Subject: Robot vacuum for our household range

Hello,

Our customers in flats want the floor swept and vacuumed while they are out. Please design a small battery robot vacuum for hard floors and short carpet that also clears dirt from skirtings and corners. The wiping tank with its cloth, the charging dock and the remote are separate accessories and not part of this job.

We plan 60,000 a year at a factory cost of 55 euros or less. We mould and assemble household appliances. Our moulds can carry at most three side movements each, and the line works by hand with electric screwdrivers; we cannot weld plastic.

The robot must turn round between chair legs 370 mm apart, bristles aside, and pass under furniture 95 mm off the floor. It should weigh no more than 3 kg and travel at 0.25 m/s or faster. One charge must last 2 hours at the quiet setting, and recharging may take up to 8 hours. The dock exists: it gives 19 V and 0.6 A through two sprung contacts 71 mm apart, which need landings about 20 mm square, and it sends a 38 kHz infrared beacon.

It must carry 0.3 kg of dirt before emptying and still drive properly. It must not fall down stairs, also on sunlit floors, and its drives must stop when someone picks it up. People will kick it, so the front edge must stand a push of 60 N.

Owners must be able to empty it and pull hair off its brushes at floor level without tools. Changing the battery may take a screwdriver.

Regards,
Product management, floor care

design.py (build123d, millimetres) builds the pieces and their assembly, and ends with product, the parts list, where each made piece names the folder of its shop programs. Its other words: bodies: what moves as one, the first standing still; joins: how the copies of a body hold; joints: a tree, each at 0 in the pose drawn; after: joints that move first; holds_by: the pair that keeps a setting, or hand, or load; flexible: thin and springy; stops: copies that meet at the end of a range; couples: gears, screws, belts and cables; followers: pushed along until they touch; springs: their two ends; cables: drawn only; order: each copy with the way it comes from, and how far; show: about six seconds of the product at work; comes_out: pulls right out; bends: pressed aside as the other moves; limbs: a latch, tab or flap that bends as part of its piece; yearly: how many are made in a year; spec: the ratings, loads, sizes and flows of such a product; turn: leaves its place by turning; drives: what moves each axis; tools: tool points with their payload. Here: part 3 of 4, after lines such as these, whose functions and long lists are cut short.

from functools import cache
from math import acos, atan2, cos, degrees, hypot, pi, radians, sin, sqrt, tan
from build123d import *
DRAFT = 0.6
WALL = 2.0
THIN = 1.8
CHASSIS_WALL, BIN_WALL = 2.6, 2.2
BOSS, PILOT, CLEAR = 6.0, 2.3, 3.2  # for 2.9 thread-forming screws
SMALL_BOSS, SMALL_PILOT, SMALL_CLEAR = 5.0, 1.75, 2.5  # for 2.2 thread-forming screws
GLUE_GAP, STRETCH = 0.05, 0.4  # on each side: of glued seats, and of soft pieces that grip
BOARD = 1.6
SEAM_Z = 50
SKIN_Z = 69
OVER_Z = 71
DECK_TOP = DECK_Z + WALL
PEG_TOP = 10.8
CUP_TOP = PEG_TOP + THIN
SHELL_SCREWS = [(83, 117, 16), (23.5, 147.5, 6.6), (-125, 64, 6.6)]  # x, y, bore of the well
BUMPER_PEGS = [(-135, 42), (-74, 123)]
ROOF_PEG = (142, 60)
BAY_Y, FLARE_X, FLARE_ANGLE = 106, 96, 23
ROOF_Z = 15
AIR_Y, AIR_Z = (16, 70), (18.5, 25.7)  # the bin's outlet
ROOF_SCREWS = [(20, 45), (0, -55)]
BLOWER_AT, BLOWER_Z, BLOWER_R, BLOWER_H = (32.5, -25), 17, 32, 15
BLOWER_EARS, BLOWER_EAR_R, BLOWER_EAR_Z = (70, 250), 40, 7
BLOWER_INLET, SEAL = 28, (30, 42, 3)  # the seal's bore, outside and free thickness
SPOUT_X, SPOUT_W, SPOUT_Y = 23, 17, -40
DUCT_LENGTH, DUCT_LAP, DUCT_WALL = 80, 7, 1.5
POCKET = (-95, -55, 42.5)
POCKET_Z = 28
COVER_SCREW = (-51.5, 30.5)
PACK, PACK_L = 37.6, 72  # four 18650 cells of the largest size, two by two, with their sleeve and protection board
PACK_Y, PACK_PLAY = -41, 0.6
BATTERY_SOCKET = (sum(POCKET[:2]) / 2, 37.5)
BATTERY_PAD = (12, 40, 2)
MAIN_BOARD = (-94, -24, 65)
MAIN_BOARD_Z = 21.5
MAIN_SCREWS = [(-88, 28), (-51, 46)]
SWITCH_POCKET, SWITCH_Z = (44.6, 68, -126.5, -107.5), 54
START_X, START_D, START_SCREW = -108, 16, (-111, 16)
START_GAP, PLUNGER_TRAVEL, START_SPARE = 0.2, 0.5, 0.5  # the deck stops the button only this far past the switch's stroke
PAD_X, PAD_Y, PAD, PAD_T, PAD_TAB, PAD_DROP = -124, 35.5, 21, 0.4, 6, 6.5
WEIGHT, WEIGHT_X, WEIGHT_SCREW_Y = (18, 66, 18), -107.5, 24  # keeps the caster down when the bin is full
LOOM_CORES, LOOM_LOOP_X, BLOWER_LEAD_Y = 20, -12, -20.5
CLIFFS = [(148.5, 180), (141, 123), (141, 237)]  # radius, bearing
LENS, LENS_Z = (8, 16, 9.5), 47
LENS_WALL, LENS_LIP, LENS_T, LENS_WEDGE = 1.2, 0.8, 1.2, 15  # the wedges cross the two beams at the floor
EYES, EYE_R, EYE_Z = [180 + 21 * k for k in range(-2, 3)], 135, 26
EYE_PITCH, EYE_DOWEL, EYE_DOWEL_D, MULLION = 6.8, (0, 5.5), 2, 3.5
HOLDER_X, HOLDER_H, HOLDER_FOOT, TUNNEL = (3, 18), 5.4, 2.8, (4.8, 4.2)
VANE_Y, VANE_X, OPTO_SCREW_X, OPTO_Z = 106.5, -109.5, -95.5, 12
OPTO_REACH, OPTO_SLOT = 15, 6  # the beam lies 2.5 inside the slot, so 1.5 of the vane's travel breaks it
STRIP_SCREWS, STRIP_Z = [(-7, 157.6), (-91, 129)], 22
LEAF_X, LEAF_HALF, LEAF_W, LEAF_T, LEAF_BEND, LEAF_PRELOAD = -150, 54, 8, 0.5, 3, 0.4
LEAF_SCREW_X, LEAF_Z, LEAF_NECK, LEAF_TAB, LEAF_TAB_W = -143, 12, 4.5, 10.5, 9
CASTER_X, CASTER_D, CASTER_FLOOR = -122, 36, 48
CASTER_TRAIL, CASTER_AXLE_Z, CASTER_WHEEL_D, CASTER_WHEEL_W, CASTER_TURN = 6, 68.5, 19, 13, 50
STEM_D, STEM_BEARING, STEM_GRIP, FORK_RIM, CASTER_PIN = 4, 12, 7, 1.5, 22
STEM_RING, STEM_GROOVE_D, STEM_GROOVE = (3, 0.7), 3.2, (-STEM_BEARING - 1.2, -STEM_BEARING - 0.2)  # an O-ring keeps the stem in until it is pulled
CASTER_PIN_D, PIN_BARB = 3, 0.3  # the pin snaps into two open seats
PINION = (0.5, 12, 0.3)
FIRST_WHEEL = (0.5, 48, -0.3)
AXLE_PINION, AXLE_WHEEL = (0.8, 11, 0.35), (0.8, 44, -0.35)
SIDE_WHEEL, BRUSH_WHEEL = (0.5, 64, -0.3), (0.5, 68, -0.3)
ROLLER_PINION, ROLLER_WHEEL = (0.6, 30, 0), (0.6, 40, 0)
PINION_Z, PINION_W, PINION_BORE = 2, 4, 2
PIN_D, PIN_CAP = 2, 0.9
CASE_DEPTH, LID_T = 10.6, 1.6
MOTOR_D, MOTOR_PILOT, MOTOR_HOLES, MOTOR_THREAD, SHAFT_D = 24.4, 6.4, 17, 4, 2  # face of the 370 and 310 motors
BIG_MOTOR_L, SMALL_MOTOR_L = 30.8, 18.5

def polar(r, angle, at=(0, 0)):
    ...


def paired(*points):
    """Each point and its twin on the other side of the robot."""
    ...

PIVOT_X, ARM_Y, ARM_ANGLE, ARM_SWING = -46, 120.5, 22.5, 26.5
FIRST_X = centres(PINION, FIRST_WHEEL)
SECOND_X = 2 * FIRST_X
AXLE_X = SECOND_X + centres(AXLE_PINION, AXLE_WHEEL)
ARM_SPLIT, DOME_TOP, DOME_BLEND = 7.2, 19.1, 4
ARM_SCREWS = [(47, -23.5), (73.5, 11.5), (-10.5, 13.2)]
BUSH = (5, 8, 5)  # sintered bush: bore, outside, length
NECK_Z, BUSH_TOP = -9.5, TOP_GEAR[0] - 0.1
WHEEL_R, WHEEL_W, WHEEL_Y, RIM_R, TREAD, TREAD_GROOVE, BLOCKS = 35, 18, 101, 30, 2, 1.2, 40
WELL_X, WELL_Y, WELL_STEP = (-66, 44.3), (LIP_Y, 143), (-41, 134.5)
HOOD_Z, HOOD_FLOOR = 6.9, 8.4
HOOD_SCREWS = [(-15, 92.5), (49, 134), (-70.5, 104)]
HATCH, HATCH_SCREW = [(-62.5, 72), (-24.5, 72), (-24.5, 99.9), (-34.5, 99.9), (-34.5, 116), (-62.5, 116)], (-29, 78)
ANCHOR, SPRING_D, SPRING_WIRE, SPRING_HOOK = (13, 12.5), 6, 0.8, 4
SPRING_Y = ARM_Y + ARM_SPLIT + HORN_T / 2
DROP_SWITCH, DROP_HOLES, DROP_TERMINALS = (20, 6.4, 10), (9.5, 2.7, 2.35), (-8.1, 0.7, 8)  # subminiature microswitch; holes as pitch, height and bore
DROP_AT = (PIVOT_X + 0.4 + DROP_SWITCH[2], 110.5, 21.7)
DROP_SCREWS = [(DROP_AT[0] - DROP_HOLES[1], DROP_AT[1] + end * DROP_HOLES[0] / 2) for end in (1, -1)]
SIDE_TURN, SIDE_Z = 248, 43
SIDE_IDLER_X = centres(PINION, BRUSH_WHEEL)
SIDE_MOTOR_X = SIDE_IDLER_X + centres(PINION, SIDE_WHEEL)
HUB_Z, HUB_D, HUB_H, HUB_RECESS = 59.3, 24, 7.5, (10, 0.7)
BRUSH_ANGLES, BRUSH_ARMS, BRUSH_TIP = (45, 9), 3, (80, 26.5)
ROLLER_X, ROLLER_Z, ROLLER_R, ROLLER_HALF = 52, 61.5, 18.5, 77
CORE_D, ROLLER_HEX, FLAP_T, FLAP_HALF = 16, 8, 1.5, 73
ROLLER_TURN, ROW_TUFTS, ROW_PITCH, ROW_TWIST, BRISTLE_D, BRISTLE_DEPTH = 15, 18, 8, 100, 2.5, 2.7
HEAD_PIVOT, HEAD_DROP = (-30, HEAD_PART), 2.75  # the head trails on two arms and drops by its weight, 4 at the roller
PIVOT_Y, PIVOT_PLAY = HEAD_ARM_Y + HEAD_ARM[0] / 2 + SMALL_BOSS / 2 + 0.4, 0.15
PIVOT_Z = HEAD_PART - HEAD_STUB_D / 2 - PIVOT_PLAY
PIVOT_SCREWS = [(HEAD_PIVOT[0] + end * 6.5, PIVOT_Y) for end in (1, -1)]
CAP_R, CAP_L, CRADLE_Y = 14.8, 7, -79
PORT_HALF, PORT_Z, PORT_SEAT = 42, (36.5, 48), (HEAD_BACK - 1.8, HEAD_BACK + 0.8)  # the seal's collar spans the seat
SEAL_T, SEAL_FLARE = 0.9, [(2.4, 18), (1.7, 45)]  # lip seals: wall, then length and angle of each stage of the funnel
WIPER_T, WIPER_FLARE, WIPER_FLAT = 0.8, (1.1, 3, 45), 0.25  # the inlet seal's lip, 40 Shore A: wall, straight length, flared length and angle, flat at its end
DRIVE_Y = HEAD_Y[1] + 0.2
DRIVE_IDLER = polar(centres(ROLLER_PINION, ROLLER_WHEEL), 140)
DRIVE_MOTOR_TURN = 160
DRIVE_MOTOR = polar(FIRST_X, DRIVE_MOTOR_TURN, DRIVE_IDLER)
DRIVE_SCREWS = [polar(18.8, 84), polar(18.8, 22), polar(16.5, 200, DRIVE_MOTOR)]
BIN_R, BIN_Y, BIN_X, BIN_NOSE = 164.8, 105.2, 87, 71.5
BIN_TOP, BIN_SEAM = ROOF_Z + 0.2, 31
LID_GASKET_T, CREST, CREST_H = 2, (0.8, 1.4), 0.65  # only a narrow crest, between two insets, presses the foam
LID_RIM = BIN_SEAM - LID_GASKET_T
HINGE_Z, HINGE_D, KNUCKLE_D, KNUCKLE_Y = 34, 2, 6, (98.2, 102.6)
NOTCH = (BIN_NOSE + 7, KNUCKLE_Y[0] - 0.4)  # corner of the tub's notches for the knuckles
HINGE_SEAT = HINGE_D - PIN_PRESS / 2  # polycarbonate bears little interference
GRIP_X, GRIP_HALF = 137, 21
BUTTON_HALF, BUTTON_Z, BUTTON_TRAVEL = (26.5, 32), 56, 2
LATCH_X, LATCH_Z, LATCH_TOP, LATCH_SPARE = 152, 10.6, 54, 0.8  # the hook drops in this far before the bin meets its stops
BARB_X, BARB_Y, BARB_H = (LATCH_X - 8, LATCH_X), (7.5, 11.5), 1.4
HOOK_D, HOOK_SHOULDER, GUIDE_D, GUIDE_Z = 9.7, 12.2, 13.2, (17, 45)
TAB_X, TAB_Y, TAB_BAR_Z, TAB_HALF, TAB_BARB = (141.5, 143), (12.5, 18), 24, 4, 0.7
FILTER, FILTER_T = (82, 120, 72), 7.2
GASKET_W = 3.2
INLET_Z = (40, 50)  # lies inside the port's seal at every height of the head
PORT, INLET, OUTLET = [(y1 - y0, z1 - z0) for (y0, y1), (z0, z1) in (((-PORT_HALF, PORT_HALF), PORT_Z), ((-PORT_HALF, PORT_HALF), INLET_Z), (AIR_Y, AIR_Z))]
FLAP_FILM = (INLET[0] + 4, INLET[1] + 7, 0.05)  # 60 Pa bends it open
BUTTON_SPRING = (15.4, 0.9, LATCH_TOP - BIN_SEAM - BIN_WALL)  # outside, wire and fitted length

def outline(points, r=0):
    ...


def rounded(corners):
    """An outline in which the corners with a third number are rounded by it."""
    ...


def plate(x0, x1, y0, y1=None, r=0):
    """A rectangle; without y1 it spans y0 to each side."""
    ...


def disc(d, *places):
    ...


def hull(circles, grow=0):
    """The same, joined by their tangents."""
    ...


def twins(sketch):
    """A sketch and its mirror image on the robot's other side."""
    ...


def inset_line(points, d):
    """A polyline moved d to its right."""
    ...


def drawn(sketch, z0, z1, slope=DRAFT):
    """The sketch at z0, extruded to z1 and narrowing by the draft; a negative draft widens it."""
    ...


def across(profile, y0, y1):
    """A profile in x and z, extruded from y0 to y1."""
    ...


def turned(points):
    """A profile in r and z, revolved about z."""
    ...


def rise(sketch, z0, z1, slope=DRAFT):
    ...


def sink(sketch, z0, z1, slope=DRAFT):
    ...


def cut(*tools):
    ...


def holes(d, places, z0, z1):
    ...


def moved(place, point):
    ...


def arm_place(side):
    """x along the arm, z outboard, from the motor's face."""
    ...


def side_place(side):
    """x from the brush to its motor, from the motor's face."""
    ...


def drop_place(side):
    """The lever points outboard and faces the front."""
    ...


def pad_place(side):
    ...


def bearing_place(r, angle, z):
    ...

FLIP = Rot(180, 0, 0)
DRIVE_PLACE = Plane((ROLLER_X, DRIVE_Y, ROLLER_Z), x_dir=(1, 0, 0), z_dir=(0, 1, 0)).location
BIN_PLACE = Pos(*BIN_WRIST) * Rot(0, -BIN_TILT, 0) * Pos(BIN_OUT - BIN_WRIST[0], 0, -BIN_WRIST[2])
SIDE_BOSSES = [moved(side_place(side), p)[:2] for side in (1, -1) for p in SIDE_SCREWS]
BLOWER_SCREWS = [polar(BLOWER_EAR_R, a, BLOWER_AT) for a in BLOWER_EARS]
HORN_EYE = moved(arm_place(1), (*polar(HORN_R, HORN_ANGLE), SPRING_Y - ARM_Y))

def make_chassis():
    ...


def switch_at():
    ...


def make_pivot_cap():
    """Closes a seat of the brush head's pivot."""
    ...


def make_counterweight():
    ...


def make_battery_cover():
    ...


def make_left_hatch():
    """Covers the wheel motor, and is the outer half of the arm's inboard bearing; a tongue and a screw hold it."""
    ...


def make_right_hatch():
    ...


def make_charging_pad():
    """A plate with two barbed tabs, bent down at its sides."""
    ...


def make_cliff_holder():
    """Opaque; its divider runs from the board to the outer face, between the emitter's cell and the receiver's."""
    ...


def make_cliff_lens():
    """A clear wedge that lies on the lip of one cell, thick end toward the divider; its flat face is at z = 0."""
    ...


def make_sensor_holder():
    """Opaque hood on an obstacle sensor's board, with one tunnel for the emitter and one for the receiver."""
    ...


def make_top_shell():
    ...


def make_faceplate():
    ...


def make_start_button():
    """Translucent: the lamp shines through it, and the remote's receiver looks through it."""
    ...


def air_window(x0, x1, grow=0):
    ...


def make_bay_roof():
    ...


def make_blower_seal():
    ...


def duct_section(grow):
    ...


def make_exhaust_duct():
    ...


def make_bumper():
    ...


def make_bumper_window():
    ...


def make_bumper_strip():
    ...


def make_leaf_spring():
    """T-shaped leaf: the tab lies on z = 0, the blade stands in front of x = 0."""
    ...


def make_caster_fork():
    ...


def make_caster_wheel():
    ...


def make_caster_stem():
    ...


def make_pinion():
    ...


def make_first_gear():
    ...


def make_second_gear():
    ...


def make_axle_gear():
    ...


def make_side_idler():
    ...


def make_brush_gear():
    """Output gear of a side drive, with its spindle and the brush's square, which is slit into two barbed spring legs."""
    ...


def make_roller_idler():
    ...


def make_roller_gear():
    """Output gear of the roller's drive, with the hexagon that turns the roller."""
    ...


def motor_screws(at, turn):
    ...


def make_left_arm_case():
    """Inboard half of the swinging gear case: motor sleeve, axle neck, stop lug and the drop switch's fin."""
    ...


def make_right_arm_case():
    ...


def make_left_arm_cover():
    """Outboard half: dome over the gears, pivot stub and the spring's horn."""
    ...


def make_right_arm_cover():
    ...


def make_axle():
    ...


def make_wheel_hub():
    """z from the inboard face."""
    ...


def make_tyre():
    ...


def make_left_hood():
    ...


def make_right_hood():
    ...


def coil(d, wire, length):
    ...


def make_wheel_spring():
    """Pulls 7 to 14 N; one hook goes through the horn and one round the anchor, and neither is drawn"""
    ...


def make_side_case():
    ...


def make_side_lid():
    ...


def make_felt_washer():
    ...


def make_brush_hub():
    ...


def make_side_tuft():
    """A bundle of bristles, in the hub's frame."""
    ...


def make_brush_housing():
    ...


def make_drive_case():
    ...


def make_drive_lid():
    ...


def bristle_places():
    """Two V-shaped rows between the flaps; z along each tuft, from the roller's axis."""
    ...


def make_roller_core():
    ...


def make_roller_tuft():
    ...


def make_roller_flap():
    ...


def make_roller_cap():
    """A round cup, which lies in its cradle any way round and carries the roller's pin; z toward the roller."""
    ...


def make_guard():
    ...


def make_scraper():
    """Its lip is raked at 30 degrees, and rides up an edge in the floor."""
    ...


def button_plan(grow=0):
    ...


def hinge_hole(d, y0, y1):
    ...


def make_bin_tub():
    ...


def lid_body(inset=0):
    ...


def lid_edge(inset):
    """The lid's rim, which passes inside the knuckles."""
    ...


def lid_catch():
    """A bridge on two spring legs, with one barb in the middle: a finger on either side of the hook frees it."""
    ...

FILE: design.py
def make_bin_lid():
    floor, (x0, x1, half) = BIN_TOP + BIN_WALL, FILTER
    knuckle = disc(KNUCKLE_D, (BIN_NOSE, HINGE_Z)) + outline([(BIN_NOSE + 0.4, floor), (BIN_NOSE + 3.4, floor), (BIN_NOSE + KNUCKLE_D / 2, HINGE_Z), (BIN_NOSE + 0.1, HINGE_Z)])
    with BuildPart() as part:
        add(lid_body())
        cut(lid_body(BIN_WALL))
        # the filter's well, with its ledges, and the clean air's way out
        rise(plate(BIN_NOSE + 1, x1 + 1.4, half + 1.4) - plate(60, x1, half), LID_RIM, floor, -DRAFT)
        rise(twins(plate(x0, x1 + 0.5, half - 1.6, half + 0.5)) + plate(x1 - 1.6, x1 + 0.5, half) + plate(x0, x1, -0.6, 0.6), LID_RIM - FILTER_T, floor, -DRAFT)
        rise(twins(plate(x0 - 1.4, x0, half - 1.6, half + 0.5)), LID_RIM, floor, -DRAFT)
        cut(air_window(BIN_NOSE - 1, BIN_NOSE + 3, SEAL_T + GLUE_GAP))
        # hinge knuckles, walled off from the dirt; the catch and two stops in the finger recess
        rise(twins(plate(BIN_NOSE + 1, NOTCH[0] + 2, NOTCH[1] - 2, BIN_Y - 1) - plate(60, NOTCH[0], KNUCKLE_Y[0] + 0.1, 110)), LID_RIM, floor, -DRAFT)
        add([across(knuckle, side * KNUCKLE_Y[0], side * KNUCKLE_Y[1]) for side in (1, -1)])
        cut(*(hinge_hole(HINGE_SEAT, side * (KNUCKLE_Y[0] - 1), side * 110) for side in (1, -1)))
        rise(twins(plate(GRIP_X - 1, TAB_X[1], TAB_Y[0], GRIP_HALF + 1)), BIN_TOP, floor, 0)
        add(lid_catch())
        rise(twins(plate(GRIP_X - 0.5, GRIP_X + 2, GRIP_HALF - 1.5, GRIP_HALF + 0.5)), LID_RIM, floor, -DRAFT)
        rise(twins(plate(GRIP_X + 0.4, GRIP_X + 2, GRIP_HALF - 1.5, GRIP_HALF - 0.1)), LID_RIM, BIN_SEAM, 0)
        # the crest that presses the gasket, round the rim and beside the filter
        rise(lid_edge(CREST[0]) - lid_edge(CREST[1]) + twins(plate(BIN_NOSE + 1, BIN_X + BIN_WALL, half + 0.3, half + 1.1)), LID_RIM, LID_RIM + CREST_H, 0)
    return part.part


def button_body(inset=0):
    line = inset_line([(130, 70), (153, 65.8), (BIN_R - 0.2, 58.8), (BIN_R, BUTTON_Z)], inset)
    return turned([(line[0][0], BUTTON_Z), *line[:-1], (line[-1][0], BUTTON_Z)]) & drawn(button_plan(-0.5 - inset), BUTTON_Z, OVER_Z)


def make_bin_button():
    with BuildPart() as part:
        add(button_body())
        cut(button_body(1.6))
        # ribs for the thumb
        for r in (155.5, 158.5, 161.5):
            z = 65.8 - (r - 153) * 0.6
            add(turned([(r - 1, z), (r - 0.4, z + 0.9), (r + 0.4, z + 0.6), (r + 0.8, z - 1)]) & drawn(plate(140, 170, 21), BUTTON_Z, OVER_Z, 0))
        cross = disc(BOSS, (LATCH_X, 0)) + plate(LATCH_X - 8.2, LATCH_X + 8.2, 0.6) + plate(LATCH_X - 0.6, LATCH_X + 0.6, 8.2)
        add(drawn(cross, LATCH_TOP, OVER_Z, -DRAFT) & turned([(130, 50), (130, 69.2), (153, 65), (164, 58.4), (164, 50)]))
        rise(plate(LATCH_X - 4.3, LATCH_X + 4.3, 0.6) - disc(CLEAR + 0.6, (LATCH_X, 0)), LATCH_TOP, LATCH_TOP - 0.9, 0)  # keys the hook
        holes(PILOT, [(LATCH_X, 0)], LATCH_TOP, LATCH_TOP + 8.2)
    return part.part


def make_bin_hook():
    """Slides in the tub's guide; its two barbs, beside the stem and ramped at 16 degrees, stand in the window of the bay's roof."""
    (x0, x1), under = BARB_X, ROOF_Z - WALL
    barb = outline([(x0, LATCH_Z), (x1, LATCH_Z), (x1, under + BARB_H), (x1 - 0.6, under + BARB_H), (x0, under - 0.7)])
    with BuildPart() as part:
        rise(disc(HOOK_SHOULDER, (LATCH_X, 0)), LATCH_Z, GUIDE_Z[0])
        rise(disc(HOOK_D, (LATCH_X, 0)), GUIDE_Z[0], LATCH_TOP)
        rise(plate(x0, x1, BARB_Y[0]), LATCH_Z, under - 0.7, 0)
        add([across(barb, side * BARB_Y[0], side * BARB_Y[1]) for side in (1, -1)])
        sink(disc(6, (LATCH_X, 0)), LATCH_TOP - WALL, LATCH_Z, -DRAFT)
        holes(CLEAR, [(LATCH_X, 0)], LATCH_TOP - WALL, LATCH_TOP)
        sink(plate(LATCH_X - 5, LATCH_X + 5, 0.7), LATCH_TOP - 1, LATCH_TOP, 0)
    return part.part


def make_button_spring():
    return coil(*BUTTON_SPRING)


def funnel(size, collar, wall):
    """A straight collar up to z = 0, and the flare beyond it; the steeper stage starts earlier on the outside, which keeps the wall even."""
    (w, h), ((first, shallow), (second, steep)) = size, SEAL_FLARE
    ring = lambda grow: plate(-w / 2 - grow, w / 2 + grow, h / 2 + grow, r=2 + grow)
    knee, spread = first - 0.6 * wall, sum(length * tan(radians(angle)) for length, angle in SEAL_FLARE)
    stages = [drawn(ring(wall), 0, knee, -shallow), drawn(ring(wall + knee * tan(radians(shallow))), knee, first + second, -steep)]
    body = drawn(ring(wall), -collar, 0, 0) + stages
    return body & drawn(ring(wall + spread), -collar, first + second, 0) if wall else body


def lip_seal(size, collar):
    with BuildPart() as part:
        add(funnel(size, collar, SEAL_T))
        cut(funnel(size, collar, 0))
    return part.part


def wiper_funnel(wall):
    """A straight collar and one steep flare, a wall out from the inlet seal's bore."""
    (w, h), (straight, flared, angle), bore = PORT, WIPER_FLARE, SEAL_T - WIPER_T
    ring = lambda grow: plate(-w / 2 - grow, w / 2 + grow, h / 2 + grow, r=2 + grow)
    foot, knee, end = PORT_SEAT[0] - PORT_SEAT[1], straight - wall * tan(radians(angle / 2)), straight + flared
    body = drawn(ring(bore + wall), foot, knee, 0) + drawn(ring(bore + wall), knee, end, -angle)
    return body & drawn(ring(bore + flared * tan(radians(angle)) + WIPER_FLAT), foot, end, 0) if wall else body


def make_inlet_gasket():
    """The rim of the head's port; its lip wipes the bin's front with its outermost edge, so lightly that the head floats by its own weight."""
    with BuildPart() as part:
        add(wiper_funnel(WIPER_T))
        cut(wiper_funnel(0))
    return part.part


def make_outlet_gasket():
    return lip_seal(OUTLET, BIN_WALL)


def lid_gasket_edge(inset):
    """Left half from the flare to the finger recess; a third number is a corner's radius."""
    r, y, (a0, a1) = BIN_R - inset, GRIP_HALF + inset, (42, 10)
    bend = Vector(FLARE_X + inset * tan(radians(FLARE_ANGLE / 2)), BIN_Y - inset)
    along, normal = Vector(polar(1, FLARE_ANGLE)), Vector(polar(1, a0))
    tip = bend + along * (r - bend.dot(normal)) / along.dot(normal)
    arc = (*polar(r / cos(radians(a0 - a1) / 2), (a0 + a1) / 2), r)
    return [(bend.X, bend.Y), (tip.X, tip.Y), arc, ((r - y * sin(radians(a1))) / cos(radians(a1)), y), (GRIP_X - inset, y)]


def lid_gasket_outlines():
    """Its outside, which covers the tub's shelf too, and its opening."""
    (x, y), edge = NOTCH, 0.2
    outside = [(BIN_NOSE + edge, y - edge), (x + edge, y - edge), (x + edge, BIN_Y - edge), *lid_gasket_edge(edge)]
    opening = [(BIN_X + BIN_WALL, BIN_Y - edge - GASKET_W), *lid_gasket_edge(edge + GASKET_W)]
    return [[*half, *((p[0], -p[1], *p[2:]) for p in reversed(half))] for half in (outside, opening)]


def make_lid_gasket():
    with BuildPart() as part:
        with BuildSketch() as sketch:
            for corners, mode in zip(lid_gasket_outlines(), (Mode.ADD, Mode.SUBTRACT)):
                add(rounded(corners), mode=mode)
        extrude(sketch.sketch, LID_GASKET_T, dir=(0, 0, 1))
    return part.part


def make_inlet_flap():
    w, h, t = FLAP_FILM
    with BuildPart() as part:
        rise(plate(-w / 2, w / 2, h / 2, r=2), 0, t, 0)
    return part.part


def make_battery_pad():
    w, l, t = BATTERY_PAD
    with BuildPart() as part:
        rise(plate(-w / 2, w / 2, l / 2, r=2), 0, t, 0)
    return part.part


# ---------------------------------------------------------------- circuit boards
def main_board_outline():
    """In the board's own frame, which is turned over about x."""
    x0, x1, y = MAIN_BOARD
    return [(x0, -y + 12), (x0 + 5, -y), (x1, -y), (x1, y), (x0 + 5, y), (x0, y - 12)]


BUTTON_BOARD = [(-13, -35), (12, -35), (12, 35), (-13, 35)]
BUTTON_SCREWS = paired((START_SCREW[0] - START_X, START_SCREW[1]))
EYE_BOARD = [(-3.9, -10), (11, -10), (11, 10), (-3.9, 10)]
NOSE_BOARD = [(-9, -24), (11, -24), (11, 24), (-9, 24)]
CLIFF_BOARD = [(-4, -8), (8, -8), (8, 8), (-4, 8)]
EYE_HOLES = [(CLEAR, (0, 0)), (EYE_DOWEL_D + 0.1, EYE_DOWEL)]


def bare_board(edge, screws=(), bores=()):
    with BuildPart() as part:
        rise(outline(edge), 0, BOARD, 0)
        for d, at in [*((SMALL_CLEAR, at) for at in screws), *bores]:
            holes(d, [at], 0, BOARD)
    return part.part


def make_main_board():
    return bare_board(main_board_outline(), paired(*MAIN_SCREWS))


def make_button_board():
    return bare_board(BUTTON_BOARD, BUTTON_SCREWS)


def make_eye_board():
    return bare_board(EYE_BOARD, bores=EYE_HOLES)


def make_nose_board():
    return bare_board(NOSE_BOARD, bores=EYE_HOLES)


def make_cliff_board():
    return bare_board(CLIFF_BOARD)


# ---------------------------------------------------------------- bought parts
def pan_screw(d, length, head, height, point):
    with BuildPart() as part:
        add(turned([(0, -length), (d / 2 - point, -length), (d / 2, -length + (0.8 * d if point > 0.5 else point)), (d / 2, 0), (head / 2, 0), (head / 2, height / 2), (head / 3, height), (0, height)]))
        sink(plate(-d / 2, d / 2, d / 9) + plate(-d / 9, d / 9, d / 2), height, height * 0.35, 0)
    return part.part


def make_tapping_screw(d, length):
    return pan_screw(d, length, *{2.9: (5.5, 2.4), 2.2: (4.2, 1.8)}[d], 0.4 * d)


def make_machine_screw(d, length):
    return pan_screw(d, length, *{3: (5.6, 2.4), 2: (4, 1.6)}[d], 0.12 * d)


def make_pin(d, length):
    with BuildPart() as part:
        rise(disc(d), 0, length, 0)
        chamfer(part.edges().filter_by(GeomType.CIRCLE), d / 10)
    return part.part


def make_bush():
    with BuildPart() as part:
        rise(disc(BUSH[1]) - disc(BUSH[0] + 0.05), 0, BUSH[2], 0)
    return part.part


def make_o_ring():
    bore, cord = STEM_RING
    with BuildPart() as part:
        Torus((bore + cord) / 2, cord / 2)
    return part.part


def make_motor(length, screw, encoder=False):
    """The can, from its face at z = 0, with two terminals or the encoder's board and socket."""
    with BuildPart() as part:
        rise(disc(MOTOR_D), 0, -length, 0)
        rise(disc(MOTOR_PILOT), 0, 1.5, 0)
        if encoder:
            rise(disc(MOTOR_D - 1.4), -length, -length - 2.6, 0)
            rise(plate(-11, -7.5, 4.5) + plate(7.5, 9, 2), -length - 2.6, -length - 7, 0)
        else:
            rise(disc(MOTOR_PILOT) + twins(plate(-1, 1, 8.8, 9.2)), -length, -length - 2.5, 0)
        holes(SHAFT_D + 0.05, [(0, 0)], -length - 3, 2)
        holes(screw, motor_screws((0, 0), 0), -MOTOR_THREAD, 0)
    return part.part


def make_rotor(length, encoder=False):
    with BuildPart() as part:
        rise(disc(SHAFT_D), PINION_Z + PINION_W + 0.5, -length - 2, 0)
        rise(disc(SHAFT_D + 0.015), PINION_Z, PINION_Z + PINION_W, 0)  # knurled for the pinion; drawn smooth
        if encoder:
            rise(disc(SHAFT_D), -length - 2, -length - 3.6, 0)
            rise(disc(13), -length - 3.6, -length - 6.1, 0)
    return part.part


def make_blower():
    """Turns clockwise about z. Volute with inlet, spout, two ears, and the motor's driver board on its back."""
    spout = lambda grow: across(Pos(SPOUT_X, BLOWER_H / 2) * duct_section(grow), -5, SPOUT_Y)
    with BuildPart() as part:
        rise(disc(2 * BLOWER_R), 0, BLOWER_H, 0)
        fillet(part.edges().filter_by(GeomType.CIRCLE), 2.5)
        add(spout(0))
        for a in BLOWER_EARS:
            rise(hull([(*polar(BLOWER_EAR_R, a), 4), (*polar(BLOWER_R - 3, a), 5)]), BLOWER_EAR_Z, BLOWER_EAR_Z + WALL, 0)
        rise(disc(28), BLOWER_H, BLOWER_H + 1.6, 0)
        rise(plate(-13, -8, 5), BLOWER_H + 1.6, BLOWER_H + 5.5, 0)
        sink(disc(2 * BLOWER_R - 4), 1.5, BLOWER_H - 1.5, 0)
        cut(spout(-1.5))
        holes(BLOWER_INLET, [(0, 0)], 0, 2)
        holes(3.05, [(0, 0)], 5, BLOWER_H + 2)
        holes(CLEAR, [polar(BLOWER_EAR_R, a) for a in BLOWER_EARS], 0, BLOWER_H)
    return part.part


def make_impeller():
    blade = outline([polar(12, 0), polar(19, 22), polar(26, 50), polar(26, 53), polar(19, 26), polar(12, 6)])
    with BuildPart() as part:
        rise(disc(52), BLOWER_H - 3.4, BLOWER_H - 2, 0)
        rise(disc(16) + [Rot(0, 0, 40 * k) * blade for k in range(9)], 2.5, BLOWER_H - 3.4, 0)
        rise(disc(3), BLOWER_H - 2, BLOWER_H + 1.6, 0)
    return part.part


def make_battery():
    with BuildPart() as part:
        add(across(plate(-PACK / 2, PACK / 2, 0, PACK, 9), 0, PACK_L))
    return part.part

def make_filter():
    """Pleated media in a soft frame that seals in the lid's well; the media's pores are left out"""
    x0, x1, half = FILTER
    with BuildPart() as part:
        rise(plate(x0 + 0.1, x1 + STRETCH, half + STRETCH, r=0.5), 0, FILTER_T, 0)
        rise(plate(x0 + CREST[0], x0 + CREST[1], half + STRETCH - 0.2), FILTER_T, FILTER_T + CREST_H, 0)
        sink(Sketch() + [plate(x0 + 2.5, x1 - 2.5, y - 1.2, y + 1.2) for y in range(-68, 69, 4)], 1, FILTER_T, 0)
    return part.part


def make_rocker_switch():
    with BuildPart() as part:
        rise(plate(-9.5, 9.5, 6.35), -11, 0, 0)
        rise(plate(-10.5, 10.5, 7.5), 0, 2, 0)
        add([across(outline([(side * 9, -WALL), (side * 9.9, -WALL), (side * 9.5, -8), (side * 9, -8)]), -2, 2) for side in (1, -1)])
        add(across(outline([(-8.3, 2), (8.3, 2), (8.3, 5.1), (0, 3.1), (-8.3, 3.1)]), -5, 5))
        rise(plate(-3.9, -3.1, 2.4) + plate(3.1, 3.9, 2.4), -17.1, -11, 0)
    return part.part


def make_drop_switch():
    (w, t, h), (pitch, z, bore) = DROP_SWITCH, DROP_HOLES
    with BuildPart() as part:
        rise(plate(-w / 2, w / 2, t / 2), 0, h, 0)
        rise(Sketch() + [plate(x - 0.25, x + 0.25, 1.5) for x in DROP_TERMINALS], -3.5, 0, 0)
        cut(across(disc(bore, (-pitch / 2, z), (pitch / 2, z)), -t, t), make_switch_lever())
    return part.part


def make_switch_lever():
    """Its root is set into the switch's body. Drawn pressed; it trips 1.5 above the body, and stands 6 off when free."""
    w, _, h = DROP_SWITCH
    root, knee, tip, t = 1 - w / 2, 3 - w / 2, w / 2 - 2, 0.2
    with BuildPart() as part:
        add(across(outline([(root, h / 2), (root + t, h / 2), (root + t, h), (knee, h), (tip, h + 1), (tip, h + 1 + t), (knee, h + t), (root, h + t)]), -1.8, 1.8))
    return part.part


def make_opto_switch():
    """From its screw; the slot opens to -x."""
    with BuildPart() as part:
        rise(plate(-4, 3.5, 3.5), 0, 1.6, 0)
        rise(plate(-OPTO_REACH, -4, 5.5) - plate(-OPTO_REACH - 1, OPTO_SLOT - OPTO_REACH, 1.6), 0, 6, 0)
        holes(SMALL_CLEAR, [(0, 0)], 0, 2)
    return part.part


def make_tact_switch():
    with BuildPart() as part:
        rise(plate(-3, 3, 3), 0, 3.5, 0)
        holes(3.6, [(0, 0)], 2 - PLUNGER_TRAVEL, 3.5)
    return part.part


def make_tact_plunger():
    with BuildPart() as part:
        rise(disc(3.5), 2, 5, 0)
    return part.part


# ---------------------------------------------------------------- where the copies stand
SIDES = {"left": 1, "right": -1}


def meshed(place, turn, *stages):
    """Places of a gear train from its output back to the motor; a stage is (centre, wheel, next centre, pinion)."""
    places = [place * Rot(0, 0, turn)]
    for at, wheel, to, pinion in stages:
        way = degrees(atan2(to[1] - at[1], to[0] - at[0]))
        if len(places) == 1:
            places = [place * Pos(*at) * Rot(0, 0, turn)]
        turn = way + 180 - 180 / pinion[1] - (turn - way) * wheel[1] / pinion[1]
        places.append(place * Pos(*to) * Rot(0, 0, turn))
    return places


ARMS = [arm_place(side) for side in SIDES.values()]
SIDE_DRIVES = [side_place(side) for side in SIDES.values()]
ARM_TRAINS = [meshed(at, 0, ((AXLE_X, 0), AXLE_WHEEL, (SECOND_X, 0), AXLE_PINION), ((SECOND_X, 0), FIRST_WHEEL, (FIRST_X, 0), PINION), ((FIRST_X, 0), FIRST_WHEEL, (0, 0), PINION)) for at in ARMS]
SIDE_TRAINS = [meshed(side_place(side), angle - side * SIDE_TURN, ((0, 0), BRUSH_WHEEL, (SIDE_IDLER_X, 0), PINION), ((SIDE_IDLER_X, 0), SIDE_WHEEL, (SIDE_MOTOR_X, 0), PINION)) for side, angle in zip(SIDES.values(), BRUSH_ANGLES)]
DRIVE_TRAIN = meshed(DRIVE_PLACE, ROLLER_TURN, ((0, 0), ROLLER_WHEEL, DRIVE_IDLER, ROLLER_PINION), (DRIVE_IDLER, FIRST_WHEEL, DRIVE_MOTOR, PINION))
MOTORS = [*ARMS, *(at * Pos(SIDE_MOTOR_X, 0) for at in SIDE_DRIVES), DRIVE_PLACE * Pos(*DRIVE_MOTOR) * Rot(0, 0, DRIVE_MOTOR_TURN)]
WHEELS = [train[0] * Pos(0, 0, WHEEL_Y - ARM_Y) for train in ARM_TRAINS]
BRUSHES = [train[0] * Pos(0, 0, HUB_Z - SIDE_Z) for train in SIDE_TRAINS]
ROLLER_PLACE = Pos(ROLLER_X, 0, ROLLER_Z) * Rot(0, ROLLER_TURN, 0)
CAP_PLACE = DRIVE_PLACE * Pos(0, 0, -ROLLER_HALF - 0.4 - DRIVE_Y)
CASTER_PLACE = Pos(CASTER_X, 0, CASTER_FLOOR) * Rot(0, 0, CASTER_TURN)
CASTER_AXLE = CASTER_PLACE * Pos(CASTER_TRAIL, 0, CASTER_AXLE_Z - CASTER_FLOOR) * Rot(-90, 0, 0)
BLOWER_PLACE = Pos(*BLOWER_AT, BLOWER_Z)
EYE_PLACES = [bearing_place(EYE_R, a, EYE_Z) for a in EYES]
CLIFF_PLACES = [bearing_place(r, a, LENS_Z) for r, a in CLIFFS]
WEIGHT_Z = CASTER_FLOOR - WALL - WEIGHT[2]
BUTTON_BOARD_PLACE = Pos(START_X, 0, CUP_TOP + BOARD) * FLIP
FORWARD = Plane((0, 0, 0), x_dir=(0, 1, 0), z_dir=(-1, 0, 0)).location
FLAP_PLACE = BIN_PLACE * Pos(BIN_X + BIN_WALL + FLAP_FILM[2], 0, BIN_SEAM) * Rot(0, DRAFT, 0) * Pos(0, 0, sum(INLET_Z) / 2 - BIN_SEAM) * FORWARD


def spring_place(side):
    eye = Vector(HORN_EYE[0], side * SPRING_Y, HORN_EYE[2])
    return Plane(eye, z_dir=Vector(ANCHOR[0], side * SPRING_Y, ANCHOR[1]) - eye).location * Pos(0, 0, SPRING_HOOK)


def from_below(places, z):
    return [Pos(x, y, z) for x, y in places]


def from_above(places, z):
    """Screws whose points face the floor of normal use."""
    return [Pos(x, y, z) * FLIP for x, y in places]


SCREWS = {
    "Long screw": {
        "shell": from_below(paired(*SHELL_SCREWS), SEAM_Z + WALL),
        "hoods": from_above(paired(*HOOD_SCREWS), SEAM_Z - WALL),
        "side drives": from_above(SIDE_BOSSES, SIDE_Z + CASE_DEPTH - THIN),
        "eyes": [at * Pos(0, 0, BOARD + HOLDER_FOOT) for at in EYE_PLACES],
        "faceplate": from_below(paired(*BUMPER_PEGS), CUP_TOP),
        "roof": from_below(paired(ROOF_PEG), PEG_TOP + 1.6) + from_below(ROOF_SCREWS, ROOF_Z),
        "blower": from_below(BLOWER_SCREWS, BLOWER_Z + BLOWER_EAR_Z + WALL),
        "roller drive": [DRIVE_PLACE * at for at in from_below(DRIVE_SCREWS[:2], CASE_DEPTH + LID_T)],
        "hook": [BIN_PLACE * Pos(LATCH_X, 0, LATCH_TOP - WALL) * FLIP],
    },
    "Switch screw": {f"{name} switch": from_below([(x, side * y) for x, y in DROP_SCREWS], DROP_AT[2] + DROP_SWITCH[1] / 2) for name, side in SIDES.items()},
    "Weight screw": {"weight": from_above(paired((WEIGHT_X, WEIGHT_SCREW_Y)), WEIGHT_Z)},
    "Small screw": {
        "main board": from_above(paired(*MAIN_SCREWS), MAIN_BOARD_Z - BOARD),
        "button board": from_below(paired(START_SCREW), CUP_TOP + BOARD),
        "pivot caps": from_above(paired(*PIVOT_SCREWS), PIVOT_Z - WALL),
        "optos": from_below(paired((OPTO_SCREW_X, VANE_Y)), OPTO_Z + 1.6),
        "leaf": from_below([(LEAF_SCREW_X, 0)], LEAF_Z + LEAF_T),
        "strip": from_below(paired(*STRIP_SCREWS), STRIP_Z + 1.6),
        "hatches": from_below(paired(HATCH_SCREW), SKIN_Z - 1),
        "battery cover": from_below(paired(COVER_SCREW), SKIN_Z - 1),
        **{f"{name} case": [arm_place(side) * Pos(x, side * y, ARM_SPLIT + THIN) for x, y in ARM_SCREWS] for name, side in SIDES.items()},
        "drive lid": [DRIVE_PLACE * Pos(*DRIVE_SCREWS[2], CASE_DEPTH + LID_T)],
    },
    "Motor screw": {name: [MOTORS[k] * at for at in from_below(motor_screws((0, 0), 0), THIN)] for name, k in (("left motor", 0), ("right motor", 1), ("roller motor", 4))},
    "Side motor screw": {name: [MOTORS[k] * at for at in from_below(motor_screws((0, 0), 0), THIN)] for name, k in (("left side motor", 2), ("right side motor", 3))},
}


def screw_places(kind):
    return [at for places in SCREWS[kind].values() for at in places]


def screws(use):
    """The copies' names of the screws for one use."""
    kind = next(k for k in SCREWS if use in SCREWS[k])
    uses = [u for u, places in SCREWS[kind].items() for _ in places]
    return [f"{kind}-{k + 1}" for k, u in enumerate(uses) if u == use]


if __name__ == "__main__":
    pad, lens, cliff_board, eye_board, opto = make_charging_pad(), make_cliff_lens(), make_cliff_board(), make_eye_board(), make_opto_switch()
    cliff_holder, sensor_holder, pivot_cap, weight_screw = make_cliff_holder(), make_sensor_holder(), make_pivot_cap(), make_tapping_screw(2.9, 25)
    pinion, first_gear, second_gear, axle_gear = make_pinion(), make_first_gear(), make_second_gear(), make_axle_gear()
    axle, hub, tyre, bush, wheel_spring = make_axle(), make_wheel_hub(), make_tyre(), make_bush(), make_wheel_spring()
    wheel_motor, wheel_rotor, drop_switch, lever = make_motor(BIG_MOTOR_L, 3, True), make_rotor(BIG_MOTOR_L, True), make_drop_switch(), make_switch_lever()
    side_motor, side_rotor, side_case, side_lid = make_motor(SMALL_MOTOR_L, 2), make_rotor(SMALL_MOTOR_L), make_side_case(), make_side_lid()
    side_idler, brush_gear, brush_hub, side_tuft, felt = make_side_idler(), make_brush_gear(), make_brush_hub(), make_side_tuft(), make_felt_washer()
    roller_tuft, flap, long_pin, short_pin, hinge_pin = make_roller_tuft(), make_roller_flap(), make_pin(PIN_D, 18), make_pin(PIN_D, 12), make_pin(HINGE_D, 6)
    long_screw, switch_screw, small_screw = make_tapping_screw(2.9, 9.5), make_tapping_screw(2.2, 13), make_tapping_screw(2.2, 6.5)
    motor_screw, side_motor_screw = make_machine_screw(3, 5), make_machine_screw(2, 4)
    assembly = Compound(children=[
        Location() * make_chassis(),  # Chassis-1
        Location() * make_top_shell(),  # Top shell-1
        Location() * make_faceplate(),  # Faceplate-1
        Location() * make_bay_roof(),  # Bay roof-1
        Location() * make_battery_cover(),  # Battery cover-1
        Location() * make_left_hatch(),  # Left hatch-1
        Location() * make_right_hatch(),  # Right hatch-1
        *[pad_place(side) * pad for side in SIDES.values()],  # Charging pad
        Location((sum(POCKET[:2]) / 2, PACK_Y, POCKET_Z)) * make_battery(),  # Battery-1
        Location((sum(POCKET[:2]) / 2, PACK_Y + PACK_L / 2, SKIN_Z - WALL - BATTERY_PAD[2])) * make_battery_pad(),  # Battery pad-1
        Location((WEIGHT_X, 0, WEIGHT_Z)) * make_counterweight(),  # Counterweight-1
        Location((*switch_at(), SWITCH_Z)) * make_rocker_switch(),  # Main switch-1
        Pos(0, 0, MAIN_BOARD_Z) * FLIP * make_main_board(),  # Main board-1
        BUTTON_BOARD_PLACE * make_button_board(),  # Button board-1
        BUTTON_BOARD_PLACE * Pos(0, 0, BOARD) * make_tact_switch(),  # Start switch-1
        BUTTON_BOARD_PLACE * Pos(0, 0, BOARD) * make_tact_plunger(),  # Start plunger-1
        Location((START_X, 0, 0)) * make_start_button(),  # Start button-1
        *[at * cliff_holder for at in CLIFF_PLACES],  # Cliff holder
        *[at * Rot(0, 0, a) * Pos(0, 0, LENS[2] - LENS_LIP) * lens for at in CLIFF_PLACES for a in (0, 180)],  # Cliff lens
        *[at * Pos(0, 0, -BOARD) * cliff_board for at in CLIFF_PLACES],  # Cliff board
        *[at * eye_board for at in EYE_PLACES[:2] + EYE_PLACES[3:]],  # Obstacle board
        EYE_PLACES[2] * make_nose_board(),  # Nose board-1
        *[at * Pos(0, 0, BOARD) * sensor_holder for at in EYE_PLACES],  # Sensor holder
        *[Pos(x, y, OPTO_Z) * opto for x, y in paired((OPTO_SCREW_X, VANE_Y))],  # Bumper sensor
        Location() * make_bumper(),  # Bumper-1
        Location() * make_bumper_window(),  # Bumper window-1
        Location() * make_bumper_strip(),  # Bumper strip-1
        Location((LEAF_X, 0, LEAF_Z)) * make_leaf_spring(),  # Bumper spring-1
        BLOWER_PLACE * make_blower(),  # Blower-1
        BLOWER_PLACE * make_impeller(),  # Impeller-1
        Location((*BLOWER_AT, ROOF_Z)) * make_blower_seal(),  # Blower seal-1
        BLOWER_PLACE * Pos(SPOUT_X, SPOUT_Y + DUCT_LAP, BLOWER_H / 2) * Rot(90, 0, 0) * make_exhaust_duct(),  # Exhaust duct-1
        CASTER_PLACE * Pos(0, 0, 1) * make_caster_fork(),  # Caster fork-1
        CASTER_PLACE * make_caster_stem(),  # Caster stem-1
        CASTER_PLACE * Pos(0, 0, sum(STEM_GROOVE) / 2) * make_o_ring(),  # Caster ring-1
        CASTER_AXLE * make_caster_wheel(),  # Caster wheel-1
        CASTER_AXLE * Pos(0, 0, -CASTER_PIN / 2) * make_pin(CASTER_PIN_D, CASTER_PIN),  # Caster pin-1
        Location() * make_left_hood(),  # Left hood-1
        Location() * make_right_hood(),  # Right hood-1
        ARMS[0] * make_left_arm_case(),  # Left arm case-1
        ARMS[1] * make_right_arm_case(),  # Right arm case-1
        ARMS[0] * make_left_arm_cover(),  # Left arm cover-1
        ARMS[1] * make_right_arm_cover(),  # Right arm cover-1
        *[at * wheel_motor for at in ARMS],  # Wheel motor
        *[train[-1] * wheel_rotor for train in ARM_TRAINS],  # Wheel rotor
        *[train[-1] * Pos(0, 0, PINION_Z) * pinion for train in (*ARM_TRAINS, *SIDE_TRAINS, DRIVE_TRAIN)],  # Pinion
        *[train[2] * first_gear for train in ARM_TRAINS],  # First gear
        *[train[1] * second_gear for train in ARM_TRAINS],  # Second gear
        *[train[0] * axle_gear for train in ARM_TRAINS],  # Axle gear
        *[train[0] * axle for train in ARM_TRAINS],  # Axle
        *[at * Pos(x, 0) * long_pin for at in ARMS for x in (FIRST_X, SECOND_X)],  # Gear pin
        *[at * Pos(AXLE_X, 0, z) * bush for at in ARMS for z in (NECK_Z, BUSH_TOP - BUSH[2])],  # Bush
        *[at * hub for at in WHEELS],  # Wheel hub
        *[at * tyre for at in WHEELS],  # Tyre
        *[spring_place(side) * wheel_spring for side in SIDES.values()],  # Wheel spring
        *[drop_place(side) * drop_switch for side in SIDES.values()],  # Drop switch
        *[drop_place(side) * lever for side in SIDES.values()],  # Switch lever
        *[at * side_case for at in SIDE_DRIVES],  # Side case
        *[at * side_lid for at in SIDE_DRIVES],  # Side lid
        *[at * side_motor for at in MOTORS[2:4]],  # Side motor
        *[train[-1] * side_rotor for train in SIDE_TRAINS],  # Side rotor
        *[train[1] * side_idler for train in SIDE_TRAINS],  # Side idler
        *[train[0] * brush_gear for train in SIDE_TRAINS],  # Brush gear
        *[at * short_pin for at in (*(drive * Pos(SIDE_IDLER_X, 0) for drive in SIDE_DRIVES), DRIVE_PLACE * Pos(*DRIVE_IDLER))],  # Idler pin
        *[at * Pos(0, 0, HUB_Z - 1 - SIDE_Z) * felt for at in SIDE_DRIVES],  # Felt washer
        *[at * brush_hub for at in BRUSHES],  # Brush hub
        *[at * Rot(0, 0, 360 * k / BRUSH_ARMS) * side_tuft for at in BRUSHES for k in range(BRUSH_ARMS)],  # Side tuft
        Location() * make_brush_housing(),  # Brush housing-1
        *[Pos(x, y, PIVOT_Z - WALL) * pivot_cap for x, y in paired((HEAD_PIVOT[0], PIVOT_Y))],  # Pivot cap
        Pos(PORT_SEAT[1], 0, sum(PORT_Z) / 2) * Rot(0, 0, 180) * FORWARD * make_inlet_gasket(),  # Inlet gasket-1
        DRIVE_PLACE * make_drive_case(),  # Drive case-1
        DRIVE_PLACE * make_drive_lid(),  # Drive lid-1
        MOTORS[4] * make_motor(BIG_MOTOR_L, 3),  # Roller motor-1
        DRIVE_TRAIN[-1] * make_rotor(BIG_MOTOR_L),  # Roller rotor-1
        DRIVE_TRAIN[1] * make_roller_idler(),  # Roller idler-1
        DRIVE_TRAIN[0] * make_roller_gear(),  # Roller gear-1
        ROLLER_PLACE * make_roller_core(),  # Roller core-1
        *[ROLLER_PLACE * at * roller_tuft for at in bristle_places()],  # Roller tuft
        *[ROLLER_PLACE * Rot(0, a, 0) * Plane.YZ.offset(-FLAP_T / 2).location * flap for a in (0, 180)],  # Roller flap
        CAP_PLACE * Pos(0, 0, 0.4) * bush,  # Bush-5
        CAP_PLACE * make_roller_cap(),  # Roller cap-1
        CAP_PLACE * Pos(0, 0, -CAP_L) * make_pin(BUSH[0], 12),  # Roller pin-1
        Location() * make_guard(),  # Guard-1
        Location() * make_scraper(),  # Scraper-1
        BIN_PLACE * make_bin_tub(),  # Bin tub-1
        BIN_PLACE * make_bin_lid(),  # Bin lid-1
        BIN_PLACE * make_bin_button(),  # Bin button-1
        BIN_PLACE * make_bin_hook(),  # Bin hook-1
        BIN_PLACE * Pos(LATCH_X, 0, BIN_SEAM + BIN_WALL) * make_button_spring(),  # Button spring-1
        *[BIN_PLACE * Pos(BIN_NOSE, side * (BIN_Y - 0.2), HINGE_Z) * Rot(side * 90, 0, 0) * hinge_pin for side in SIDES.values()],  # Hinge pin
        BIN_PLACE * Pos(0, 0, LID_RIM - FILTER_T) * make_filter(),  # Filter-1
        BIN_PLACE * Pos(0, 0, BIN_SEAM - LID_GASKET_T) * make_lid_gasket(),  # Lid gasket-1
        BIN_PLACE * Pos(BIN_NOSE, sum(AIR_Y) / 2, sum(AIR_Z) / 2) * FORWARD * make_outlet_gasket(),  # Outlet gasket-1
        FLAP_PLACE * make_inlet_flap(),  # Inlet flap-1
        *[at * long_screw for at in screw_places("Long screw")],  # Long screw
        *[at * switch_screw for at in screw_places("Switch screw")],  # Switch screw
        *[at * weight_screw for at in screw_places("Weight screw")],  # Weight screw
        *[at * small_screw for at in screw_places("Small screw")],  # Small screw
        *[at * motor_screw for at in screw_places("Motor screw")],  # Motor screw
        *[at * side_motor_screw for at in screw_places("Side motor screw")],  # Side motor screw
    ])


# ---------------------------------------------------------------- wiring
# Supply rails
#   VBAT   14.4 V (12 to 16.8), 2 A at full suction: battery > socket under its bay > 3 A fuse > main switch > motor drivers, blower
#          the processor starts the motors in turn, holds them to 12 V by pulsing, and cuts one that stalls
#   DOCK   19 V, 0.6 A: charging pads > surge diode > charger chip, which starts by itself, gives 0.47 A, ends at 16.8 V and watches
#          the pack's thermistor > fuse > battery
#   3V3    3.3 V, 0.5 A: VBAT or DOCK, through a diode each > step-down converter > processor, gyroscope, Wi-Fi module, encoders, sensors
#   IR     3V3, pulsed, 0.2 A: the emitters only; the receivers stay on, so that daylight is read between the pulses and taken off
# Loads and inputs on the chassis, each on its own keyed socket of the main board
#   wheel motors, 1.2 A peak     one current-limited DRV8871 bridge each; the same plug carries the Hall encoder's supply and signal
#   side motors, 0.4 A peak      a resettable fuse and a low-side MOSFET with a free-wheel diode each, on a common shunt; red and black wires
#                                the right socket has its poles swapped, so that both brushes sweep inward
#   roller motor, 1.8 A peak     resettable fuse, low-side MOSFET with a free-wheel diode and shunt; red and black wires
#   drop switches                processor inputs, which close when a wheel hangs fully out and stop all motors; two wires each
#   cliff sensors                processor inputs; three wires each: IR, signal, ground
# In the top shell, each on its own keyed socket of the button board, which carries the start switch, its lamp and the remote's receiver
#   blower, 1.1 A                its own driver; four wires: supply, ground, speed command, tacho
#   obstacle and bumper sensors  three wires each: IR, signal, ground
#   nose board                   six wires: the middle obstacle sensor's three, 3V3, and the dock's two receivers
# One 20-way loom, 175 long, joins the two boards. It is plugged with the top shell stood on edge at the nose, which takes 130,
# and folds into its channel as the shell closes; VBAT and ground have two wires each.
# There is no brake and no stop button: the main switch cuts all drives.
PLUG_Z, TOP_PLUG_Z, DECK_WIRE_Z = MAIN_BOARD_Z - BOARD - 2.4, CUP_TOP + BOARD + 1.5, DECK_TOP + 2.2
PH, XH, SH = 2, 2.5, 1  # pitches of the JST plugs
FRONT_SOCKETS = {"front cliff": 46.5, "left pad": 38.5, "right pad": -38.5}
SIDE_SOCKETS = {"brush": -84, "cliff": -66, "drop": -48, "wheel": -36}
TOP_SOCKETS = {"eye": -116.5, "outer eye": -109, "bumper": -101.5}
(TOP_FRONT, _), _, (TOP_REAR, TOP_SIDE), _ = [(START_X + x, y) for x, y in BUTTON_BOARD]
SOCKETS = {  # the mouth's place, the way it faces, and the pitch
    **{name: (MAIN_BOARD[0], y, PLUG_Z, 180, PH) for name, y in FRONT_SOCKETS.items()},
    **{f"{hand} {name}": (x, side * MAIN_BOARD[2], PLUG_Z, side * 90, PH) for hand, side in SIDES.items() for name, x in SIDE_SOCKETS.items()},
    "roller": (MAIN_BOARD[1], 40, PLUG_Z, 0, PH),
    "switch": (MAIN_BOARD[1], -48, PLUG_Z, 0, XH),
    "main loom": (MAIN_BOARD[0] + 7.5, 0, MAIN_BOARD_Z - BOARD - 1.5, 0, SH),
    **{f"{hand} {name}": (x, side * TOP_SIDE, TOP_PLUG_Z, side * 90, SH) for hand, side in SIDES.items() for name, x in TOP_SOCKETS.items()},
    "nose": (TOP_FRONT, 0, TOP_PLUG_Z, 180, SH),
    "top loom": (TOP_REAR, 0, TOP_PLUG_Z, 0, SH),
    "blower": (TOP_REAR, BLOWER_LEAD_Y, TOP_PLUG_Z + 1.3, 0, PH),
}
EYE_PADS, NOSE_PADS, CLIFF_PADS = (1.4, -7.8), (-6.5, 0), (6.3, 0)
WIRE, THIN_WIRE, POWER_WIRE, PAD_PITCH = 1.0, 0.8, 1.5, 3.6
COLOURS = {
    2: ["red", "black"], 3: ["red", "white", "black"], 4: ["red", "black", "blue", "yellow"], 5: ["red", "blue", "yellow", "white", "black"],
    6: ["blue", "red", "white", "black", "orange", "yellow"], LOOM_CORES: ["red", *["grey"] * (LOOM_CORES - 1)],
}


def lead(d, colour, corners, start=()):
    """A wire along straight runs, with bends of 3.3 diameters; start names the bodies that carry its first points."""
    points = [Vector(p) for p in corners]
    ways = [(b - a).normalized() for a, b in zip(points, points[1:])]
    through = [(points[0], ways[0])]
    for corner, before, after in zip(points[1:], ways, ways[1:]):
        reach = 3.3 * d * tan(radians(before.get_angle(after)) / 2)
        through += [(corner - before * reach, before), (corner + after * reach, after)]
    through.append((points[-1], ways[-1]))
    bodies = [*start, *["frame"] * len(through)]
    return {"d": d, "finish": f"{colour} rubber", "through": [[body, tuple(p), tuple(way)] for body, (p, way) in zip(bodies, through)]}


def plug(socket, lane, out):
    """The last run of one wire, from out before the socket's mouth to its contact."""
    x, y, z, way, pitch = SOCKETS[socket]
    return [(*polar(r, way, polar(pitch * lane, way + 90, (x, y))), z) for r in (out, -4)]


def harness(socket, cores, source, *bends, out=11, start=()):
    """The wires of one plug, side by side; source gives the first run of the wire in each lane."""
    way, pitch = SOCKETS[socket][3:]
    d, wires = {PH: WIRE, XH: POWER_WIRE, SH: THIN_WIRE}[pitch], []
    for k, colour in enumerate(COLOURS[cores]):
        lane = k - (cores - 1) / 2
        middle = [(*polar(min(1.2 * d, pitch) * lane, way + 90, p), p[2]) for p in bends]
        wires.append(lead(d, colour, [*source(lane), *middle, *plug(socket, lane, out)], start))
    return wires


def dropping(place, spot, spread, z):
    """Wires that leave their terminals straight toward the top shell, as far as z."""
    ends = lambda lane: moved(place, [a + lane * b for a, b in zip(spot, spread)])
    return lambda lane: [ends(lane), (*ends(lane)[:2], z)]


def eye_pads(k):
    return dropping(EYE_PLACES[k], (*EYE_PADS, 0), (PAD_PITCH, 0, 0), TOP_PLUG_Z)


def cliff_pads(k, z):
    return dropping(CLIFF_PLACES[k], (*CLIFF_PADS, -BOARD), (0, PAD_PITCH, 0), z)


def side_wires(hand, side, k):
    at = lambda *points: [(x, side * y, z) for x, y, z in points]
    gate_x, gate_y, gate_z = DROP_AT[0] + 2, WELL_Y[0] - 7, HOOD_FLOOR + 2.6
    encoder = lambda lane: [moved(ARMS[k], (-9.2, 1.5 * lane, -BIG_MOTOR_L - out)) for out in (7, 15)]
    drop = lambda lane: at(*((gate_x - 1.2 * side * lane, DROP_AT[1] + DROP_TERMINALS[lane > 0], z) for z in (DROP_AT[2] - 1.5, gate_z)))
    opto = lambda lane: at(*((OPTO_SCREW_X + out, VANE_Y - 4.4, OPTO_Z + 4 + 1.2 * lane) for out in (-4, 8)))
    tab = dropping(pad_place(side), (0, -side * (PAD - PAD_T) / 2, -PAD_DROP), (2, 0, 0), 44)
    return [
        *harness(f"{hand} wheel", 5, encoder, *at((-46, 68, 35), (-36, 80, 29)), out=15, start=[f"{hand} arm"]),
        *harness(f"{hand} brush", 2, dropping(MOTORS[k + 2], (0, 0, -SMALL_MOTOR_L - 2.5), (0, -18, 0), 18.3), *at((-96, 76, 18.3))),
        *harness(f"{hand} drop", 2, drop, *at((gate_x, gate_y, gate_z))),
        *harness(f"{hand} cliff", 3, cliff_pads(k + 1, 32), *at((-72, 92, 24))),
        *harness(f"{hand} pad", 2, tab, *at((-119, 32, 23.5)), out=10),
        *harness(f"{hand} bumper", 3, opto, *at((-90, 80, 12), (-101.5, 60, 12)), out=10),
        *harness(f"{hand} outer eye", 3, eye_pads(4 * k), *at([(-94, 85, 14.5), (-108, 76, 14.5)][k], (-109, 62, 14.5)), out=10),
        *harness(f"{hand} eye", 3, eye_pads(1 + 2 * k), *at((-117.5, 53, TOP_PLUG_Z))[k:], out=7),
    ]


def roller_terminals(lane):
    return [moved(MOTORS[4], (0, 18 * lane, -BIG_MOTOR_L - out)) for out in (2.5, 9.4)]


def switch_terminals(lane):
    x, y = switch_at()
    return [(x + 7 * lane, y + 2.4, 37.5), (x + 7 * lane, y + 17 + 2 * lane, 37)]


def blower_terminals(lane):
    return [moved(BLOWER_PLACE, (x, PH * lane, BLOWER_H + 3.5)) for x in (-13, -36)]


def battery_wire(colour, lane):
    """A loop beside the pack, long enough to lift it out before the plug is pulled."""
    x, y = BATTERY_SOCKET[0] + XH * lane, BATTERY_SOCKET[1]
    start, top = POCKET[0] + 5.6 - 1.8 * lane, SKIN_Z - 7 + 1.8 * lane
    return lead(POWER_WIRE, colour, [(start, PACK_Y + PACK_L, 42), (start, y, 42), (start, y, top), (x, y, top), (x, y, MAIN_BOARD_Z)])


LOOM_TOP = DECK_WIRE_Z + 5.6
CABLES = [
    *side_wires("left", 1, 0),
    *side_wires("right", -1, 1),
    *harness("roller", 2, roller_terminals, start=["head"] * 3),
    *harness("switch", 2, switch_terminals, (34, -84, 36.5), (0, -56, 33)),
    *(battery_wire(colour, lane) for lane, colour in enumerate(COLOURS[3], -1)),
    *harness("front cliff", 3, cliff_pads(0, 40.5), (-134, 20, 40.5), (-123, 32, 28), (-116, 43, 20), out=9),
    *harness("nose", 6, dropping(EYE_PLACES[2], (*NOSE_PADS, 0), (0, PAD_PITCH, 0), EYE_Z - 3), out=7),
    *harness("blower", 4, blower_terminals, (-16, BLOWER_LEAD_Y, DECK_WIRE_Z), (-80, BLOWER_LEAD_Y, DECK_WIRE_Z), out=7),
    *harness("top loom", LOOM_CORES, lambda lane: plug("main loom", lane, 5)[::-1], (-76, 0, LOOM_TOP), (LOOM_LOOP_X, 0, LOOM_TOP), (LOOM_LOOP_X, 0, DECK_WIRE_Z), (-84, 0, DECK_WIRE_Z), out=5),
]


# ---------------------------------------------------------------- the product
UP, DOWN, REAR, FRONT = (0, 0, 1), (0, 0, -1), (1, 0, 0), (-1, 0, 0)
BLACK, GLOSS, GREY, SMOKE, WHITE = "#26262a plastic", "#141416 plastic", "#9a9da1 plastic", "#5c5c63 plastic", "#e8e6dc plastic"


def axis_of(place, way=UP):
    return tuple(Vector(moved(place, way)) - place.position)


def made(name, material, finish, **more):
    return {name: {"folder": name.lower().replace(" ", "_"), "material": material, "finish": finish, **more}}


def motor(name, rotor, sold_as, screw, grams):
    tapped = [{"male": False, "d": screw, "pitch": {3: 0.5, 2: 0.4}[screw], "from": (*at, 0), "to": (*at, -MOTOR_THREAD)} for at in motor_screws((0, 0), 0)]
    return {name: {"bought": sold_as, "material": "steel", "finish": "zinc steel", "grams": grams[0], "threads": tapped}, rotor: {"bought": sold_as, "material": "steel", "finish": "steel", "grams": grams[1]}}


def numbers(name, first, last):
    return [f"{name}-{k}" for k in range(first, last + 1)]


def put(copies, way=None, travel=30, **more):
    return {"put": [copies] if isinstance(copies, str) else copies, **({"from": way, "travel": travel} if way else {}), **more}


def group(name, *steps):
    return {"group": name, "steps": list(steps)}


def hinge(name, on, moves, place, **more):
    return {"name": name, "type": "hinge", "on": on, "moves": moves, "at": tuple(place.position), "axis": axis_of(place), **more}


def stage(follows, drive, wheel, pinion, between):
    return {"follows": follows, "drive": drive, "ratio": -wheel[1] / pinion[1], "between": between}
